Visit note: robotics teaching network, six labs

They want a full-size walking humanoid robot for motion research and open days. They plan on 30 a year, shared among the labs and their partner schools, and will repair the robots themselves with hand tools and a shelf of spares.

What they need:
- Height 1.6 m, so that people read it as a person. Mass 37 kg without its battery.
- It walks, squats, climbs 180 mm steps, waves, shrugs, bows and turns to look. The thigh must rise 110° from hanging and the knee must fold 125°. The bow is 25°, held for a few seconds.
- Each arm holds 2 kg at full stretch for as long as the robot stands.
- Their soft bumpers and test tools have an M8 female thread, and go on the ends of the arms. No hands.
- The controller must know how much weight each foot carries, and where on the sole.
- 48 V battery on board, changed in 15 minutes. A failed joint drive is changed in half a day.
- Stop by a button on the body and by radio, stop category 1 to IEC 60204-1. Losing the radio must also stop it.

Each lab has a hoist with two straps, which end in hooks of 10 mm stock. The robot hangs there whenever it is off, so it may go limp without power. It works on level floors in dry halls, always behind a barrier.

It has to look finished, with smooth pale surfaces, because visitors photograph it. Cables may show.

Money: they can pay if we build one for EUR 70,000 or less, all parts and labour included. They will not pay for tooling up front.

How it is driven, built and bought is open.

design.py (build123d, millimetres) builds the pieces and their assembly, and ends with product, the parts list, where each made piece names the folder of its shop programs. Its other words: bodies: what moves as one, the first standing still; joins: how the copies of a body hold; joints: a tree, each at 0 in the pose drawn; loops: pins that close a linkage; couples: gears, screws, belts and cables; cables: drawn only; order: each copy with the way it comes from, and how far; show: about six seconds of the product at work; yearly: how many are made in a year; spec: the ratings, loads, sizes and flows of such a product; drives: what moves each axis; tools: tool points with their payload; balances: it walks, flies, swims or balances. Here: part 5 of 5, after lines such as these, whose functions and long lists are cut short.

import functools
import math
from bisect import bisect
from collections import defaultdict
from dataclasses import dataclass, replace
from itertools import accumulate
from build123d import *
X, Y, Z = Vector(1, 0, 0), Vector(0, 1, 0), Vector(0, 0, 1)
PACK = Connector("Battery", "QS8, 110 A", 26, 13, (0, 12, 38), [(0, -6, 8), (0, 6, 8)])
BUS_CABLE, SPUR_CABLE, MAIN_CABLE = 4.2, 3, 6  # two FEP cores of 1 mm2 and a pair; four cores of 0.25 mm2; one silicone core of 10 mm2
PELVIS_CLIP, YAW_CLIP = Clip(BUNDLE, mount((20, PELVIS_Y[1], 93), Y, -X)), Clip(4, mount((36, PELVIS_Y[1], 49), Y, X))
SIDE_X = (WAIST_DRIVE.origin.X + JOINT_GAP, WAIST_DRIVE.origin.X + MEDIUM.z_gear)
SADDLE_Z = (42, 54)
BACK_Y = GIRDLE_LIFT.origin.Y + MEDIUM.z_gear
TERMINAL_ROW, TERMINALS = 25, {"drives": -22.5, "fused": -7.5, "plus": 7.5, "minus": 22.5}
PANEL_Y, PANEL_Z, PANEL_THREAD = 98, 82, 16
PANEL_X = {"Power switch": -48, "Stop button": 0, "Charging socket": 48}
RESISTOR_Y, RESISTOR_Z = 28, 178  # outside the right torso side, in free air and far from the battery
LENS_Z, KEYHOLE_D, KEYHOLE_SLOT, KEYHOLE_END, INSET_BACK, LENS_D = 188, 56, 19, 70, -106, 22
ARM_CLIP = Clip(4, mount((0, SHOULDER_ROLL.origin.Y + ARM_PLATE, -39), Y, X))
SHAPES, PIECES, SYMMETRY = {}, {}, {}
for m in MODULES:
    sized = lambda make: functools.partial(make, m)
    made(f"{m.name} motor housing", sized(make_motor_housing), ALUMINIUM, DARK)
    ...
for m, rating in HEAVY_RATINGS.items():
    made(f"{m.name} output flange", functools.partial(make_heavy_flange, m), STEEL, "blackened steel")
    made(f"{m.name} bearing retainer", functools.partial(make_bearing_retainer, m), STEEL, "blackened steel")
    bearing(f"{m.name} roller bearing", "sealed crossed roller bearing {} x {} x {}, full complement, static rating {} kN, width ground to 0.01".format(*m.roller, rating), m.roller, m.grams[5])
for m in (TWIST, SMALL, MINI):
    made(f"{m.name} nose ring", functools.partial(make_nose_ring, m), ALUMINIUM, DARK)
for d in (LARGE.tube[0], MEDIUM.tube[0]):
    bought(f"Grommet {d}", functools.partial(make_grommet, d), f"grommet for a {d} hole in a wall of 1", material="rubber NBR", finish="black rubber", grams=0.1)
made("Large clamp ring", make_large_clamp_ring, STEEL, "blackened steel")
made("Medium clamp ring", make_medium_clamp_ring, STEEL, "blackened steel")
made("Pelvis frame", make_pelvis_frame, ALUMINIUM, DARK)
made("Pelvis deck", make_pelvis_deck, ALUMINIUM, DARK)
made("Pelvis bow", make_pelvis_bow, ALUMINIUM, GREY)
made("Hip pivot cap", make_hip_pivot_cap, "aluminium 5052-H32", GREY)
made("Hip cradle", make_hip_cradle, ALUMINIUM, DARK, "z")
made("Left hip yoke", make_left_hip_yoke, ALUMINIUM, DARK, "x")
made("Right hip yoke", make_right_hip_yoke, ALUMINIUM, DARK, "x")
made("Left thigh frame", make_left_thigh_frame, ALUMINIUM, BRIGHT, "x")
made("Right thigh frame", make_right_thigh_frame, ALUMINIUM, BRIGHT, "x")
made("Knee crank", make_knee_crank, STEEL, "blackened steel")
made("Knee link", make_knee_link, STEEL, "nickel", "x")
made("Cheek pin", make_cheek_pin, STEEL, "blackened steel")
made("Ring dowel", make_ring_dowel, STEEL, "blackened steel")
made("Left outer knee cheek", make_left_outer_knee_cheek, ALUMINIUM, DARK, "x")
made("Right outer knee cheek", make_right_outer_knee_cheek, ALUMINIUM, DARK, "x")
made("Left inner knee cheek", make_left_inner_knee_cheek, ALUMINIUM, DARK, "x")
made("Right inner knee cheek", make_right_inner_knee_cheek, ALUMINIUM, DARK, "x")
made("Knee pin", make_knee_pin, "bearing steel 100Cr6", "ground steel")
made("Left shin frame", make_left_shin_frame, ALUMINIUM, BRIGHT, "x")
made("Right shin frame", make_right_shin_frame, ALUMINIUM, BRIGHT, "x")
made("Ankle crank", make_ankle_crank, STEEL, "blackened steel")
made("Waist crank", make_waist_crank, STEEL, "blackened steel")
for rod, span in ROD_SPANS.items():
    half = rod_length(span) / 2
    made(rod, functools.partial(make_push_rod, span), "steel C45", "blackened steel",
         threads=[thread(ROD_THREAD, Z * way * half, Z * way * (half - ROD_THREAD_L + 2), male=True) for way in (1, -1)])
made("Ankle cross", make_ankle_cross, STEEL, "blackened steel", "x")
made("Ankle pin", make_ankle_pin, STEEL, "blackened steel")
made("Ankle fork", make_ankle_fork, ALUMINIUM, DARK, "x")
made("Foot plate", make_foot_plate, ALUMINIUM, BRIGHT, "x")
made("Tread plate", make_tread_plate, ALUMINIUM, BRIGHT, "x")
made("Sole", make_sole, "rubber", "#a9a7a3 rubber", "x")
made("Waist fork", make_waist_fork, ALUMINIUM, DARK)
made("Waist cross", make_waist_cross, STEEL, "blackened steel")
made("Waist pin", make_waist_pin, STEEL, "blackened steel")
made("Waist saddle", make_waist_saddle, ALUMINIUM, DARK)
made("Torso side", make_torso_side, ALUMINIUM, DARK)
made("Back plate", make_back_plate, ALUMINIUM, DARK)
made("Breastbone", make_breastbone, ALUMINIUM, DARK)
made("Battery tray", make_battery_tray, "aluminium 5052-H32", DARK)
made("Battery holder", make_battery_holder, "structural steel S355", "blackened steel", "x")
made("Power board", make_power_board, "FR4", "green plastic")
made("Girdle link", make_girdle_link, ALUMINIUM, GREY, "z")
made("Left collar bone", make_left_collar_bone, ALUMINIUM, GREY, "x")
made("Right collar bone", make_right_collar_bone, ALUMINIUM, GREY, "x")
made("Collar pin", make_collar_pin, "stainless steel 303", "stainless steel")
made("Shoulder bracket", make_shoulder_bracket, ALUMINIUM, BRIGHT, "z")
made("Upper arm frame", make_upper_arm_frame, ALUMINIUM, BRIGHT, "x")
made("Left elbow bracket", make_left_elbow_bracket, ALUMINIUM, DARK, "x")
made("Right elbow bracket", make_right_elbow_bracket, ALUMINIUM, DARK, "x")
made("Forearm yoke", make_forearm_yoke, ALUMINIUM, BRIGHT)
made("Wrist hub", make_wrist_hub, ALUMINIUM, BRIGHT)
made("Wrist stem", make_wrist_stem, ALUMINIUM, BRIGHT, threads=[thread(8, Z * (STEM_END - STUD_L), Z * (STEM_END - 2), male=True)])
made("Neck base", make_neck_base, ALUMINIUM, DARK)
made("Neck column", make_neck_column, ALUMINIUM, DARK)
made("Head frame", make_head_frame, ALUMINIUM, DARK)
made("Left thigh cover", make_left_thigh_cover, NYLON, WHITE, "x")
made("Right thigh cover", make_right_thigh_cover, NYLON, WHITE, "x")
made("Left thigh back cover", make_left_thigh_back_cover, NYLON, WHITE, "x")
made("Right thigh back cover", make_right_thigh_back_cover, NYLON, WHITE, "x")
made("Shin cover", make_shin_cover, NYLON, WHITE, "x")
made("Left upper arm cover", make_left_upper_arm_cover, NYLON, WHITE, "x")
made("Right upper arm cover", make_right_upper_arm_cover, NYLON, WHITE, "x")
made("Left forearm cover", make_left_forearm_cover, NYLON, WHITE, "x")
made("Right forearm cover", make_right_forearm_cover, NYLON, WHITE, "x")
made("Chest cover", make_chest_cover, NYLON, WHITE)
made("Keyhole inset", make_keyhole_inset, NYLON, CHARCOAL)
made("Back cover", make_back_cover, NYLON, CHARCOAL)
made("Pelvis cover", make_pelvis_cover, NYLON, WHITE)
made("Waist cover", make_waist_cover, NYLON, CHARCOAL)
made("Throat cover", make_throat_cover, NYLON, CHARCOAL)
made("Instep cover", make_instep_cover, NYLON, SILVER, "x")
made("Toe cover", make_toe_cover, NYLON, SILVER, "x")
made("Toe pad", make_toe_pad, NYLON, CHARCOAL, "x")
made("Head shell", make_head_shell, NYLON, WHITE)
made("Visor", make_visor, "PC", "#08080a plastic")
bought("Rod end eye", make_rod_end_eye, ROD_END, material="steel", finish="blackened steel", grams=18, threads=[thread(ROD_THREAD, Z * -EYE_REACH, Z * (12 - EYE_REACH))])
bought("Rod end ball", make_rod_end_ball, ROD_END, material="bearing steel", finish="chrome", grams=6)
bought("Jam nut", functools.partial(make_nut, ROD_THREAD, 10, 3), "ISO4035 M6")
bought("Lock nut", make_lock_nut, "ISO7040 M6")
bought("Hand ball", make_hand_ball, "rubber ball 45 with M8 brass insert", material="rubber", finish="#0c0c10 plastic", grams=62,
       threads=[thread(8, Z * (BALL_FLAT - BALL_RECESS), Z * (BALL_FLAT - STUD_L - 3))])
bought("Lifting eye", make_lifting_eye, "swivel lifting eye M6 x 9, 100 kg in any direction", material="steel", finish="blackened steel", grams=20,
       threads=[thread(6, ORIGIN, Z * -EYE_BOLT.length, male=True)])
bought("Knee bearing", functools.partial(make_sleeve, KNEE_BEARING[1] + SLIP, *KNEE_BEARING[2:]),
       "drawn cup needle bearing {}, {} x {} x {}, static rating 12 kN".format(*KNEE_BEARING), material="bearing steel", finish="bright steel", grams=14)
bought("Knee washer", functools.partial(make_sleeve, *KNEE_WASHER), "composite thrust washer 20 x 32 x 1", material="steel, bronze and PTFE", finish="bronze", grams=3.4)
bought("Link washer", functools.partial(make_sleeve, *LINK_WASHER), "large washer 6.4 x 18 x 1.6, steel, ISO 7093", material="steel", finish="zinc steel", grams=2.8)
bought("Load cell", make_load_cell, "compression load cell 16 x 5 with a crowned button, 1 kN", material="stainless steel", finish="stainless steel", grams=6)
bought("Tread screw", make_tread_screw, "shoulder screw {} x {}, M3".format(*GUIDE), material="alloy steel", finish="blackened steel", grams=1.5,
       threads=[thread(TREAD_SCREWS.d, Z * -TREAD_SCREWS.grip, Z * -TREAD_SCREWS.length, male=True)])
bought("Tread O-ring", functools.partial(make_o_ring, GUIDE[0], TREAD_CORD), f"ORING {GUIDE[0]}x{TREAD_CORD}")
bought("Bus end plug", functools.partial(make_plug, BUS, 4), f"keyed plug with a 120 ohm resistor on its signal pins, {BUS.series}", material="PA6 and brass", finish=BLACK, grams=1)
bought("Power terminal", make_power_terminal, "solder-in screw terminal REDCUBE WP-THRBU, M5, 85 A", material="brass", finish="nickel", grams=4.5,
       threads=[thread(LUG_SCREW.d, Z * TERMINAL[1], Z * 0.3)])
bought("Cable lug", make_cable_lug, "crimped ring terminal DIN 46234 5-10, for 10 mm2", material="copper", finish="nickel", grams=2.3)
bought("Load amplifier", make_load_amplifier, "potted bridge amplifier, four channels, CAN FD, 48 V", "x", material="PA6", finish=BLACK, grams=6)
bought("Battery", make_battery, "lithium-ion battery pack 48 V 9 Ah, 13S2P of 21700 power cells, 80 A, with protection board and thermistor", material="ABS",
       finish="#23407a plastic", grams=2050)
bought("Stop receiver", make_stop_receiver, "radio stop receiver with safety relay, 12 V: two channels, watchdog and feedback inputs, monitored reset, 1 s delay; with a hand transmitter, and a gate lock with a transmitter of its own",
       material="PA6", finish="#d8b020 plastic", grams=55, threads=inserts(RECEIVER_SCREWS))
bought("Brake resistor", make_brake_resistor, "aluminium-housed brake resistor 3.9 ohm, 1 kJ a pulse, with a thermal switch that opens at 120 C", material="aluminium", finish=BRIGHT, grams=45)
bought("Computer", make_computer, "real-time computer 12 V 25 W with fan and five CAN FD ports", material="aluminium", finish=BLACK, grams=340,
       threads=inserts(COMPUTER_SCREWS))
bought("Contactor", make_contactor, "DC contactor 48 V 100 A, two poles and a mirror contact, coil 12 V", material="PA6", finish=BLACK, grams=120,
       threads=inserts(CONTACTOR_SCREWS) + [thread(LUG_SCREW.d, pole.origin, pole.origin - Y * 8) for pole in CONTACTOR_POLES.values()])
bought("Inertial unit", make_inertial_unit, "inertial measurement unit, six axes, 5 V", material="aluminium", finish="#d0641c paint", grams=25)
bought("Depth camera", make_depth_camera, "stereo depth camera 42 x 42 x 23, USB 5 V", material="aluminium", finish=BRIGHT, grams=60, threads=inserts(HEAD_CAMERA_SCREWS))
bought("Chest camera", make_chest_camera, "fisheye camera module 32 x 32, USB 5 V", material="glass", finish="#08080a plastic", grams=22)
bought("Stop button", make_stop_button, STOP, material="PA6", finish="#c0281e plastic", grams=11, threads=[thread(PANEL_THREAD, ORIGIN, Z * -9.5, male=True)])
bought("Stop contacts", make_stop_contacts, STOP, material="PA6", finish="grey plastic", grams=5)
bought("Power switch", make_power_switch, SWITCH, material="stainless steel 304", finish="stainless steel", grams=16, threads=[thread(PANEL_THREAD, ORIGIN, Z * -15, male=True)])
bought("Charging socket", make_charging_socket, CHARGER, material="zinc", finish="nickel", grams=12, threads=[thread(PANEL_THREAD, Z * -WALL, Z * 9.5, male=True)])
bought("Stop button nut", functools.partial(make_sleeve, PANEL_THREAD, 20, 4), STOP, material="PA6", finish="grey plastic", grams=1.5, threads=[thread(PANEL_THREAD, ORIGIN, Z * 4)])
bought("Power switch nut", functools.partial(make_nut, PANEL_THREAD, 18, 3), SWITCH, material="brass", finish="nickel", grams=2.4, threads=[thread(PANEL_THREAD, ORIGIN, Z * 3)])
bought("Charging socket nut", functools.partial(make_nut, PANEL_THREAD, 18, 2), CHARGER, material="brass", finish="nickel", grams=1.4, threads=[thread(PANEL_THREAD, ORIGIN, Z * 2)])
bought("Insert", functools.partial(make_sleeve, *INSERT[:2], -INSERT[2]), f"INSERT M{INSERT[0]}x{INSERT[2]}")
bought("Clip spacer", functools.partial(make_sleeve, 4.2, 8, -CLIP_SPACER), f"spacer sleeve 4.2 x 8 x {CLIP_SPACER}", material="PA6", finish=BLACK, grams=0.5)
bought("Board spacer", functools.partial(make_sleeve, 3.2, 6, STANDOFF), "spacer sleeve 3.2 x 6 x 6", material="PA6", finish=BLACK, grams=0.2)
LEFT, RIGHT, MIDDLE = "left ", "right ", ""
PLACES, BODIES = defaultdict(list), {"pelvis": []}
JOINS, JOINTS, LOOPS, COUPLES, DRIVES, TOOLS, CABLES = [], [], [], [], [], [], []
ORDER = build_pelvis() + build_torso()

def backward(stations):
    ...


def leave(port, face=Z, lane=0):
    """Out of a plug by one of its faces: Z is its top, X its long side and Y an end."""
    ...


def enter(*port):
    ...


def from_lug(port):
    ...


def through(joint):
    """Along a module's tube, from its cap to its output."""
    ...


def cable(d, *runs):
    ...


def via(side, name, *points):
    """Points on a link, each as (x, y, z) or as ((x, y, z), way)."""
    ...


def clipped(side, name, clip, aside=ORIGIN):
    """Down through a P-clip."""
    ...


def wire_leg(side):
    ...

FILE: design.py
def wire_arm(side):
    on = functools.partial(via, side)
    cable(BUS_CABLE, leave(side + "trunk", -Y), on("torso", (50, 78, 237), (65, 96, 252)), enter(side + "girdle lift outer", Y))
    cable(BUS_CABLE, leave(side + "girdle lift inner"), on("torso", (72, 117, 266), (90, 92, 228), (101, 42, 160)), enter(side + "waist crank outer", Y))
    cable(BUS_CABLE, leave(side + "shoulder pitch inner", Y), on("girdle", (-10, -14, 25), (-27, -8, 16), (-19, -1, -1)), through(side + "shoulder pitch"),
          on("shoulder", ((-35, -12.5, 0), -Y)), enter(side + "shoulder roll outer", X))
    cable(BUS_CABLE, leave(side + "arm", -Y), on("torso", (39, 80, 240), (41, 111, 259), (46, 109, 273)), through(side + "girdle lift"),
          on("girdle", (0, 32, -2), (1, 5, -22)), enter(side + "shoulder pitch outer", -Y))
    cable(BUS_CABLE, leave(side + "shoulder roll inner", Y), on("shoulder", (-1, -23, -25), (22, -24, -24), (27, -33, -11), (13, -35, 1)), through(side + "shoulder roll"),
          on("upper arm", (0, 45, -8)), clipped(side, "upper arm", ARM_CLIP), on("upper arm", (0, 54, -94)), on("elbow bracket", (0, 54, 99), (0, 38, 77)), enter(side + "arm twist outer", X))
    cable(BUS_CABLE, leave(side + "arm twist inner"), on("elbow bracket", (-2, 19, 52), (-20, 27, 38), (-32, 19, 21)), enter(side + "elbow outer", -Y))
    cable(SPUR_CABLE, leave(side + "elbow spur"), on("elbow bracket", (-48, 3, 7) if side == LEFT else (-47, 6, -18)), on("forearm", (-49, 7, -30), (-18, 1, -39)),
          enter(side + "forearm twist outer"))


def wire_trunk():
    on, poles = functools.partial(via, MIDDLE), PACK.pins[1][1]
    cable(BUS_CABLE, leave("left waist crank inner", -Y), on("torso", (118, 44, 36), (84, 62, -6)), on("waist fork", (54, 96, 1), (38, 116, -25)),
          on("pelvis", (38, 94, 100)), clipped(MIDDLE, "pelvis", YAW_CLIP), on("pelvis", (21, 83, 23), (3, 72, 27), (14, 44, 41)), enter("waist yaw outer", -Y))
    cable(SPUR_CABLE, leave("left girdle lift spur"), on("torso", (49, 105, 302), (30, 84, 308), (25, 43, 305), (36, 24, 286), (22, 23, 273)), enter("neck yaw outer"))
    cable(SPUR_CABLE, leave("right girdle lift spur"), on("torso", (-50, 118, 256), (-22, 112, 272), (-6, 78, 312)), on("neck", (-20, 40, -37), (-35, 18, -9)), enter("neck pitch outer"))
    over_board = lambda name: [*from_lug(name), *on("torso", ((-TERMINALS[name], BACK_Y - 3, 239), -Y))]
    cable(MAIN_CABLE, over_board("plus"), enter("pack", X, -poles))
    cable(MAIN_CABLE, over_board("minus"), enter("pack", X, poles))
    cable(MAIN_CABLE, over_board("fused"), on("torso", (2, 2, 235)), backward(from_lug("contactor fused")))
    cable(MAIN_CABLE, over_board("drives"), on("torso", (16, 2, 235)), backward(from_lug("contactor drives")))
    cable(5, leave("computer", -Y), on("torso", (9, 76, 106), (10, 52, 90), (10, 27, 107), ((10, 24, 142), Z)))
    cable(3, leave("contactor", -Y), on("torso", (1, 74, 105), (2, 48, 93), (14, 0, 116), (35, -18, 154), ((22, -27, 166), -X)))
    cable(3.5, leave("stop", -Y), on("torso", (-8, 76, 106), (-8, 50, 92), (-10, 8, 116), ((-10, -22, 124), -Y)))
    cable(5, leave("resistor", -Y), on("torso", (-58, 67, 110), (-66, 38, 120), ((-SIDE_X[1] - 9, RESISTOR_Y, RESISTOR_Z - 33), Z)))
    cable(3.5, on("torso", ((PANEL_X["Stop button"], PANEL_Y - 28, PANEL_Z), -Y), (2, 30, 88), ((8, -22, 118), -Y)))
    cable(2, on("torso", ((-30, 0, 150), -Y), ((-26, -22, 135), -Y)))
    cable(2.5, leave("switch"), on("torso", (-47, 82, 122), ((PANEL_X["Power switch"], PANEL_Y - 23, PANEL_Z + 7), -Z)))
    cable(3.5, leave("charger", -Y), on("torso", ((PANEL_X["Charging socket"], PANEL_Y - 12, PANEL_Z + 5), -Z)))
    cable(3, on("torso", ((0, -16, SADDLE_Z[1] + 12), Z), ((-3, 14, 142), Z)))
    cable(3, on("torso", ((6, INSET_BACK + 3, LENS_Z + 16), Z), (7, -92, 222), (14, -46, 230), (27, -8, 242), ((33, 8, 228), -Z)))
    cable(3, on("torso", ((0, 30, 228), Z), (-12, 20, 262), (-29, 18, 299)), on("neck", (-29, 7, -33), (-14, 27, 5)), on("head", (-8, 6, 38), (0, -28, 48), ((0, -41, 66), Z)))


for side in (LEFT, RIGHT):
    wire_leg(side)
    wire_arm(side)
wire_trunk()


def copies(name):
    piece = SHAPES[name]()
    return [place * piece for place in PLACES[name]]


if __name__ == "__main__":
    assembly = Compound(children=[
        *copies("Large motor housing"),  # Large motor housing
        *copies("Large end cap"),  # Large end cap
        *copies("Large output flange"),  # Large output flange
        *copies("Large rotor shaft"),  # Large rotor shaft
        *copies("Large cable tube"),  # Large cable tube
        *copies("Large driver board"),  # Large driver board
        *copies("Large circular spline"),  # Large circular spline
        *copies("Large flexspline"),  # Large flexspline
        *copies("Large wave generator"),  # Large wave generator
        *copies("Large stator"),  # Large stator
        *copies("Large rotor"),  # Large rotor
        *copies("Large roller bearing inner ring"),  # Large roller bearing inner ring
        *copies("Large roller bearing outer ring"),  # Large roller bearing outer ring
        *copies("Large shaft seal"),  # Large shaft seal
        *copies("Large tube seal"),  # Large tube seal
        *copies("Large O-ring"),  # Large O-ring
        *copies("Large motor encoder ring"),  # Large motor encoder ring
        *copies("Large output encoder ring"),  # Large output encoder ring
        *copies("Medium motor housing"),  # Medium motor housing
        *copies("Medium end cap"),  # Medium end cap
        *copies("Medium output flange"),  # Medium output flange
        *copies("Medium rotor shaft"),  # Medium rotor shaft
        *copies("Medium cable tube"),  # Medium cable tube
        *copies("Medium driver board"),  # Medium driver board
        *copies("Medium circular spline"),  # Medium circular spline
        *copies("Medium flexspline"),  # Medium flexspline
        *copies("Medium wave generator"),  # Medium wave generator
        *copies("Medium stator"),  # Medium stator
        *copies("Medium rotor"),  # Medium rotor
        *copies("Medium roller bearing inner ring"),  # Medium roller bearing inner ring
        *copies("Medium roller bearing outer ring"),  # Medium roller bearing outer ring
        *copies("Medium shaft seal"),  # Medium shaft seal
        *copies("Medium tube seal"),  # Medium tube seal
        *copies("Medium O-ring"),  # Medium O-ring
        *copies("Medium motor encoder ring"),  # Medium motor encoder ring
        *copies("Medium output encoder ring"),  # Medium output encoder ring
        *copies("Small motor housing"),  # Small motor housing
        *copies("Small end cap"),  # Small end cap
        *copies("Small output flange"),  # Small output flange
        *copies("Small rotor shaft"),  # Small rotor shaft
        *copies("Small cable tube"),  # Small cable tube
        *copies("Small driver board"),  # Small driver board
        *copies("Small circular spline"),  # Small circular spline
        *copies("Small flexspline"),  # Small flexspline
        *copies("Small wave generator"),  # Small wave generator
        *copies("Small stator"),  # Small stator
        *copies("Small rotor"),  # Small rotor
        *copies("Small roller bearing inner ring"),  # Small roller bearing inner ring
        *copies("Small roller bearing outer ring"),  # Small roller bearing outer ring
        *copies("Small shaft seal"),  # Small shaft seal
        *copies("Small tube seal"),  # Small tube seal
        *copies("Small O-ring"),  # Small O-ring
        *copies("Small motor encoder ring"),  # Small motor encoder ring
        *copies("Small output encoder ring"),  # Small output encoder ring
        *copies("Mini motor housing"),  # Mini motor housing
        *copies("Mini end cap"),  # Mini end cap
        *copies("Mini output flange"),  # Mini output flange
        *copies("Mini rotor shaft"),  # Mini rotor shaft
        *copies("Mini cable tube"),  # Mini cable tube
        *copies("Mini driver board"),  # Mini driver board
        *copies("Mini circular spline"),  # Mini circular spline
        *copies("Mini flexspline"),  # Mini flexspline
        *copies("Mini wave generator"),  # Mini wave generator
        *copies("Mini stator"),  # Mini stator
        *copies("Mini rotor"),  # Mini rotor
        *copies("Mini roller bearing inner ring"),  # Mini roller bearing inner ring
        *copies("Mini roller bearing outer ring"),  # Mini roller bearing outer ring
        *copies("Mini shaft seal"),  # Mini shaft seal
        *copies("Mini tube seal"),  # Mini tube seal
        *copies("Mini O-ring"),  # Mini O-ring
        *copies("Mini motor encoder ring"),  # Mini motor encoder ring
        *copies("Mini output encoder ring"),  # Mini output encoder ring
        *copies("Twist output flange"),  # Twist output flange
        *copies("Twist bearing retainer"),  # Twist bearing retainer
        *copies("Twist roller bearing inner ring"),  # Twist roller bearing inner ring
        *copies("Twist roller bearing outer ring"),  # Twist roller bearing outer ring
        *copies("Knee output flange"),  # Knee output flange
        *copies("Knee bearing retainer"),  # Knee bearing retainer
        *copies("Knee roller bearing inner ring"),  # Knee roller bearing inner ring
        *copies("Knee roller bearing outer ring"),  # Knee roller bearing outer ring
        *copies("Twist nose ring"),  # Twist nose ring
        *copies("Small nose ring"),  # Small nose ring
        *copies("Mini nose ring"),  # Mini nose ring
        *copies("Grommet 12"),  # Grommet 12
        *copies("Grommet 8"),  # Grommet 8
        *copies("Large clamp ring"),  # Large clamp ring

        *copies("Medium clamp ring"),  # Medium clamp ring
        *copies("Pelvis frame"),  # Pelvis frame
        *copies("Pelvis deck"),  # Pelvis deck
        *copies("Pelvis bow"),  # Pelvis bow
        *copies("Hip pivot cap"),  # Hip pivot cap
        *copies("Hip cradle"),  # Hip cradle
        *copies("Left hip yoke"),  # Left hip yoke
        *copies("Right hip yoke"),  # Right hip yoke
        *copies("Left thigh frame"),  # Left thigh frame
        *copies("Right thigh frame"),  # Right thigh frame
        *copies("Knee crank"),  # Knee crank
        *copies("Knee link"),  # Knee link
        *copies("Cheek pin"),  # Cheek pin
        *copies("Ring dowel"),  # Ring dowel
        *copies("Left outer knee cheek"),  # Left outer knee cheek
        *copies("Right outer knee cheek"),  # Right outer knee cheek
        *copies("Left inner knee cheek"),  # Left inner knee cheek
        *copies("Right inner knee cheek"),  # Right inner knee cheek
        *copies("Knee pin"),  # Knee pin
        *copies("Left shin frame"),  # Left shin frame
        *copies("Right shin frame"),  # Right shin frame
        *copies("Ankle crank"),  # Ankle crank
        *copies("Waist crank"),  # Waist crank
        *copies("Upper ankle rod"),  # Upper ankle rod
        *copies("Lower ankle rod"),  # Lower ankle rod
        *copies("Waist rod"),  # Waist rod
        *copies("Ankle cross"),  # Ankle cross
        *copies("Ankle pin"),  # Ankle pin
        *copies("Ankle fork"),  # Ankle fork
        *copies("Foot plate"),  # Foot plate
        *copies("Tread plate"),  # Tread plate
        *copies("Sole"),  # Sole
        *copies("Waist fork"),  # Waist fork
        *copies("Waist cross"),  # Waist cross
        *copies("Waist pin"),  # Waist pin
        *copies("Waist saddle"),  # Waist saddle
        *copies("Torso side"),  # Torso side
        *copies("Back plate"),  # Back plate
        *copies("Breastbone"),  # Breastbone
        *copies("Battery tray"),  # Battery tray
        *copies("Battery holder"),  # Battery holder
        *copies("Power board"),  # Power board
        *copies("Girdle link"),  # Girdle link
        *copies("Left collar bone"),  # Left collar bone
        *copies("Right collar bone"),  # Right collar bone
        *copies("Collar pin"),  # Collar pin
        *copies("Shoulder bracket"),  # Shoulder bracket
        *copies("Upper arm frame"),  # Upper arm frame
        *copies("Left elbow bracket"),  # Left elbow bracket
        *copies("Right elbow bracket"),  # Right elbow bracket
        *copies("Forearm yoke"),  # Forearm yoke
        *copies("Wrist hub"),  # Wrist hub
        *copies("Wrist stem"),  # Wrist stem
        *copies("Neck base"),  # Neck base
        *copies("Neck column"),  # Neck column
        *copies("Head frame"),  # Head frame
        *copies("Left thigh cover"),  # Left thigh cover
        *copies("Right thigh cover"),  # Right thigh cover
        *copies("Left thigh back cover"),  # Left thigh back cover
        *copies("Right thigh back cover"),  # Right thigh back cover
        *copies("Shin cover"),  # Shin cover
        *copies("Left upper arm cover"),  # Left upper arm cover
        *copies("Right upper arm cover"),  # Right upper arm cover
        *copies("Left forearm cover"),  # Left forearm cover
        *copies("Right forearm cover"),  # Right forearm cover
        *copies("Chest cover"),  # Chest cover
        *copies("Keyhole inset"),  # Keyhole inset
        *copies("Back cover"),  # Back cover
        *copies("Pelvis cover"),  # Pelvis cover
        *copies("Waist cover"),  # Waist cover
        *copies("Throat cover"),  # Throat cover
        *copies("Instep cover"),  # Instep cover
        *copies("Toe cover"),  # Toe cover
        *copies("Toe pad"),  # Toe pad
        *copies("Head shell"),  # Head shell
        *copies("Visor"),  # Visor
        *copies("Rod end eye"),  # Rod end eye
        *copies("Rod end ball"),  # Rod end ball
        *copies("Jam nut"),  # Jam nut
        *copies("Lock nut"),  # Lock nut
        *copies("Hand ball"),  # Hand ball
        *copies("Lifting eye"),  # Lifting eye
        *copies("Knee bearing"),  # Knee bearing
        *copies("Knee washer"),  # Knee washer
        *copies("Link washer"),  # Link washer
        *copies("Load cell"),  # Load cell
        *copies("Tread screw"),  # Tread screw
        *copies("Tread O-ring"),  # Tread O-ring
        *copies("Bus end plug"),  # Bus end plug
        *copies("Power terminal"),  # Power terminal
        *copies("Cable lug"),  # Cable lug
        *copies("Load amplifier"),  # Load amplifier
        *copies("Battery"),  # Battery
        *copies("Stop receiver"),  # Stop receiver
        *copies("Brake resistor"),  # Brake resistor
        *copies("Computer"),  # Computer
        *copies("Contactor"),  # Contactor
        *copies("Inertial unit"),  # Inertial unit
        *copies("Depth camera"),  # Depth camera
        *copies("Chest camera"),  # Chest camera
        *copies("Stop button"),  # Stop button
        *copies("Stop contacts"),  # Stop contacts
        *copies("Power switch"),  # Power switch
        *copies("Charging socket"),  # Charging socket
        *copies("Stop button nut"),  # Stop button nut
        *copies("Power switch nut"),  # Power switch nut
        *copies("Charging socket nut"),  # Charging socket nut
        *copies("Insert"),  # Insert
        *copies("Clip spacer"),  # Clip spacer
        *copies("Board spacer"),  # Board spacer
        *copies("Cable clip 4"),  # Cable clip 4
        *copies("Button screw M4x8"),  # Button screw M4x8
        *copies("Bus plug"),  # Bus plug
        *copies("Bus socket"),  # Bus socket
        *copies("Bearing 6803 inner ring"),  # Bearing 6803 inner ring
        *copies("Bearing 6803 outer ring"),  # Bearing 6803 outer ring
        *copies("Dowel 4x20"),  # Dowel 4x20
        *copies("Dowel 4x22"),  # Dowel 4x22
        *copies("Button screw M3x6"),  # Button screw M3x6
        *copies("Button screw M5x10"),  # Button screw M5x10
        *copies("Cap screw M3x35"),  # Cap screw M3x35
        *copies("Cap screw M4x45"),  # Cap screw M4x45
        *copies("Cable clip 9"),  # Cable clip 9
        *copies("Bearing 6802 inner ring"),  # Bearing 6802 inner ring
        *copies("Bearing 6802 outer ring"),  # Bearing 6802 outer ring
        *copies("Button screw M2.5x6"),  # Button screw M2.5x6
        *copies("Dowel 8x36"),  # Dowel 8x36
        *copies("Dowel 4x24"),  # Dowel 4x24
        *copies("Spur plug"),  # Spur plug
        *copies("Spur socket"),  # Spur socket
        *copies("Bearing 6701 inner ring"),  # Bearing 6701 inner ring
        *copies("Bearing 6701 outer ring"),  # Bearing 6701 outer ring
        *copies("Dowel 3x16"),  # Dowel 3x16
        *copies("Dowel 3x12"),  # Dowel 3x12
        *copies("Cap screw M2.5x30"),  # Cap screw M2.5x30
        *copies("Dowel 3x10"),  # Dowel 3x10
        *copies("Cap screw M3x45"),  # Cap screw M3x45
        *copies("Bush 10x6"),  # Bush 10x6
        *copies("Button screw M4x12"),  # Button screw M4x12
        *copies("Cap screw M3x40"),  # Cap screw M3x40
        *copies("Cable bush 4x3"),  # Cable bush 4x3
        *copies("Button screw M5x12"),  # Button screw M5x12
        *copies("Tapping screw 2.9x9.5"),  # Tapping screw 2.9x9.5
        *copies("Bush 6x8"),  # Bush 6x8
        *copies("Roll pin 6"),  # Roll pin 6
        *copies("Set screw M4x6"),  # Set screw M4x6
        *copies("Button screw M6x20"),  # Button screw M6x20
        *copies("Button screw M6x50"),  # Button screw M6x50
        *copies("Bush 14x8"),  # Bush 14x8
        *copies("Cap screw M6x45"),  # Cap screw M6x45
        *copies("Button screw M6x10"),  # Button screw M6x10
        *copies("Cable clip 3"),  # Cable clip 3
        *copies("Button screw M3x8"),  # Button screw M3x8
        *copies("Cable bush 10x6"),  # Cable bush 10x6
        *copies("Dowel 5x16"),  # Dowel 5x16
        *copies("Cap screw M5x20"),  # Cap screw M5x20
        *copies("Bush 10x8"),  # Bush 10x8
        *copies("Dowel 6x20"),  # Dowel 6x20
        *copies("Bush 16x12"),  # Bush 16x12
        *copies("Roll pin 10"),  # Roll pin 10
        *copies("Set screw M6x8"),  # Set screw M6x8
        *copies("Cap screw M3x8"),  # Cap screw M3x8
        *copies("Button screw M6x35"),  # Button screw M6x35
        *copies("Cap screw M5x16"),  # Cap screw M5x16
        *copies("Cap screw M3x10"),  # Cap screw M3x10
        *copies("Dowel 5x12"),  # Dowel 5x12
        *copies("Cable bush 7x6"),  # Cable bush 7x6
        *copies("Bearing 678 inner ring"),  # Bearing 678 inner ring
        *copies("Bearing 678 outer ring"),  # Bearing 678 outer ring
        *copies("Dowel 2x12"),  # Dowel 2x12
        *copies("Dowel 2x14"),  # Dowel 2x14
        *copies("Cap screw M2.5x25"),  # Cap screw M2.5x25
        *copies("Dowel 2x10"),  # Dowel 2x10
        *copies("Cap screw M2.5x40"),  # Cap screw M2.5x40
        *copies("Button screw M3x10"),  # Button screw M3x10
        *copies("Dowel 3x20"),  # Dowel 3x20
        *copies("Cap screw M3x50"),  # Cap screw M3x50
        *copies("Button screw M3x12"),  # Button screw M3x12
        *copies("Button screw M4x20"),  # Button screw M4x20
        *copies("Bush 6x6"),  # Bush 6x6
        *copies("Button screw M5x6"),  # Button screw M5x6
        *copies("Charger plug"),  # Charger plug
        *copies("Computer plug"),  # Computer plug
        *copies("Contactor plug"),  # Contactor plug
        *copies("Stop plug"),  # Stop plug
        *copies("Switch plug"),  # Switch plug
        *copies("Resistor plug"),  # Resistor plug
        *copies("Charger socket"),  # Charger socket
        *copies("Computer socket"),  # Computer socket
        *copies("Contactor socket"),  # Contactor socket
        *copies("Stop socket"),  # Stop socket
        *copies("Switch socket"),  # Switch socket
        *copies("Resistor socket"),  # Resistor socket
        *copies("Button screw M4x10"),  # Button screw M4x10
        *copies("Button screw M3x16"),  # Button screw M3x16
        *copies("Button screw M5x8"),  # Button screw M5x8
        *copies("Battery plug"),  # Battery plug
    ])


def leg(side, roll=0, pitch=0, twist=0, knee=0, ankle=0, tilt=0):
    return {side + "hip roll": roll, side + "hip pitch": pitch, side + "thigh twist": twist, side + "knee crank": knee,
            side + "upper ankle crank": ankle + tilt, side + "lower ankle crank": ankle - tilt}


def arm(side, lift=0, pitch=0, roll=0, twist=0, elbow=0, wrist=0):
    return {side + "girdle lift": lift, side + "shoulder pitch": pitch, side + "shoulder roll": roll, side + "arm twist": twist,
            side + "elbow": elbow, side + "forearm twist": wrist}


def trunk(turn=0, lean=0, sway=0, look=0, nod=0):
    return {"waist yaw": turn, "left waist crank": lean + sway, "right waist crank": lean - sway, "neck yaw": look, "neck pitch": nod}


def stance(seconds, *moves):
    at_rest = leg(LEFT) | leg(RIGHT) | arm(LEFT) | arm(RIGHT) | trunk()
    return {"move": functools.reduce(dict.__or__, moves, at_rest), "seconds": seconds}


def stride(side, other, way):
    return stance(1.2, leg(side, 6, 65, 10, 100, -20, 3), arm(other, -15, 45, 18, 0, 50, 40), arm(side, -15, -30, 18), trunk(15 * way, 0, 3 * way, -15 * way))


product = {
    "name": "Bipedal humanoid robot",
    "yearly": 30,
    "pieces": PIECES,
    "bodies": BODIES,
    # Glue is retaining compound in round seats and epoxy elsewhere; every screw in metal has thread locker, which no join names
    "joins": JOINS,
    # Ranges are the controller's. Knees, girdles, the waist's pitch and roll and the ankles' roll have metal stops just past them.
    "joints": JOINTS,
    "loops": LOOPS,
    "couples": COUPLES,
    # Girdle and shoulder hold the full payload at arm's length within their rating. It is short-time duty for the leaning waist (32 N m on a crank at most), as a deep squat or a step up is for the knees.
    "drives": DRIVES,
    "tools": TOOLS,
    # It stands only under power, and otherwise hangs by its two lifting eyes. Its joints lie open, so it works behind a barrier.
    "balances": True,
    # Rails
    #   Battery 48 V, 80 A: from the plug in the 13S2P pack by two cores of 10 mm2 to the power board's screw terminals and its 80 A fuse; charged at 4 A from the rear socket, through a 5 A fuse and a diode.
    #   Drives 48 V, 80 A: the battery rail behind the contactor, by two more such cores. Both legs at their rating take 63 A, and the controller keeps the sum of all drives under 80 A.
    #     Its capacitors are charged first, for 1 s at most, through a 3 A fuse, a transistor, two PTC resistors and a force-guided relay that switches without current.
    #     Above 56.5 V a chopper switches the brake resistor on, behind a 7.5 A fuse. The contactor opens if the chopper conducts for 0.4 s on end, or the resistor's thermal switch opens.
    #   Control 12 V, 3.5 A: step-down converter on the power board with a fuse of its own, woken by the power switch, for the computer with its fan (2.1 A), the stop receiver and the coils (0.4 A).
    #   Sensors 5 V, 1.5 A: from the computer, by one cable each to the depth camera, the chest camera and the inertial unit.
    #   Logic 3.3 V, 0.25 A: made on each driver board for its controller, its two encoder readers and its CAN transceiver.
    # Each motor's three leads are soldered into the driver board of its own module, which reads the rotor's code disc by light and the output's ring by its field; there are no brakes.
    # Peak winding current: large 19 A, medium 9 A, small 5 A, mini 1.5 A. Ten branches with 48 V and CAN FD leave the power board, each with a 15 A fuse and 1 mm2 from end to end.
    # A lead enters each driver by its outer socket, and the next one leaves by the inner. A spur of 0.25 mm2 has a 2 A fuse on the driver that feeds it. On either side:
    #   Hip roll, lower ankle: 10.5 A rated. Hip pitch, thigh twist: 10.5 A. Knee, upper ankle, and a spur to the amplifier of the foot's four load cells: 10.5 A.
    #   Arm, 11.6 A: shoulder pitch, shoulder roll, arm twist, elbow, and a spur to forearm twist.
    #   Trunk, 11.1 A at most: girdle lift with a spur to neck yaw (left) or neck pitch (right), waist crank, and on the left waist yaw.
    # No branch peaks above 30 A. Two branches make one CAN bus, with the computer in its middle and an end plug in the last driver of each.
    # Every lead between drivers has a plug at both ends. One that runs through a tube is made up in its module and stays with it: its plug passes the hub of the next link.
    # The stop receiver's safety relay feeds the coils of contactor and relay, by the stop cable. It opens when either channel of the stop button opens, either radio transmitter, in the hand or at the gate's lock, calls a stop or is lost,
    # or the computer's heartbeat ends, after 1 s in which the drives crouch the robot. It closes only on a reset from the radio, and only if the mirror contacts of both show them open.
    "cables": CABLES,
    "order": ORDER,
    "show": [stride(LEFT, RIGHT, 1), stride(RIGHT, LEFT, -1),
             stance(1.2, arm(RIGHT, 0, 100, 20, 35, 60, 60), trunk(-25, 0, 0, -30)),
             stance(0.6, arm(RIGHT, 0, 100, 20, -10, 60, -60), trunk(-25, 0, 0, -30)),
             stance(1.1, arm(LEFT, -20, 15, 15), arm(RIGHT, -20, 15, 15), trunk(0, -20, 0, -7, 20)),
             stance(0.8)],
    "spec": {"size": [None, None, 1600], "grams": 37000, "volts": 48},
}
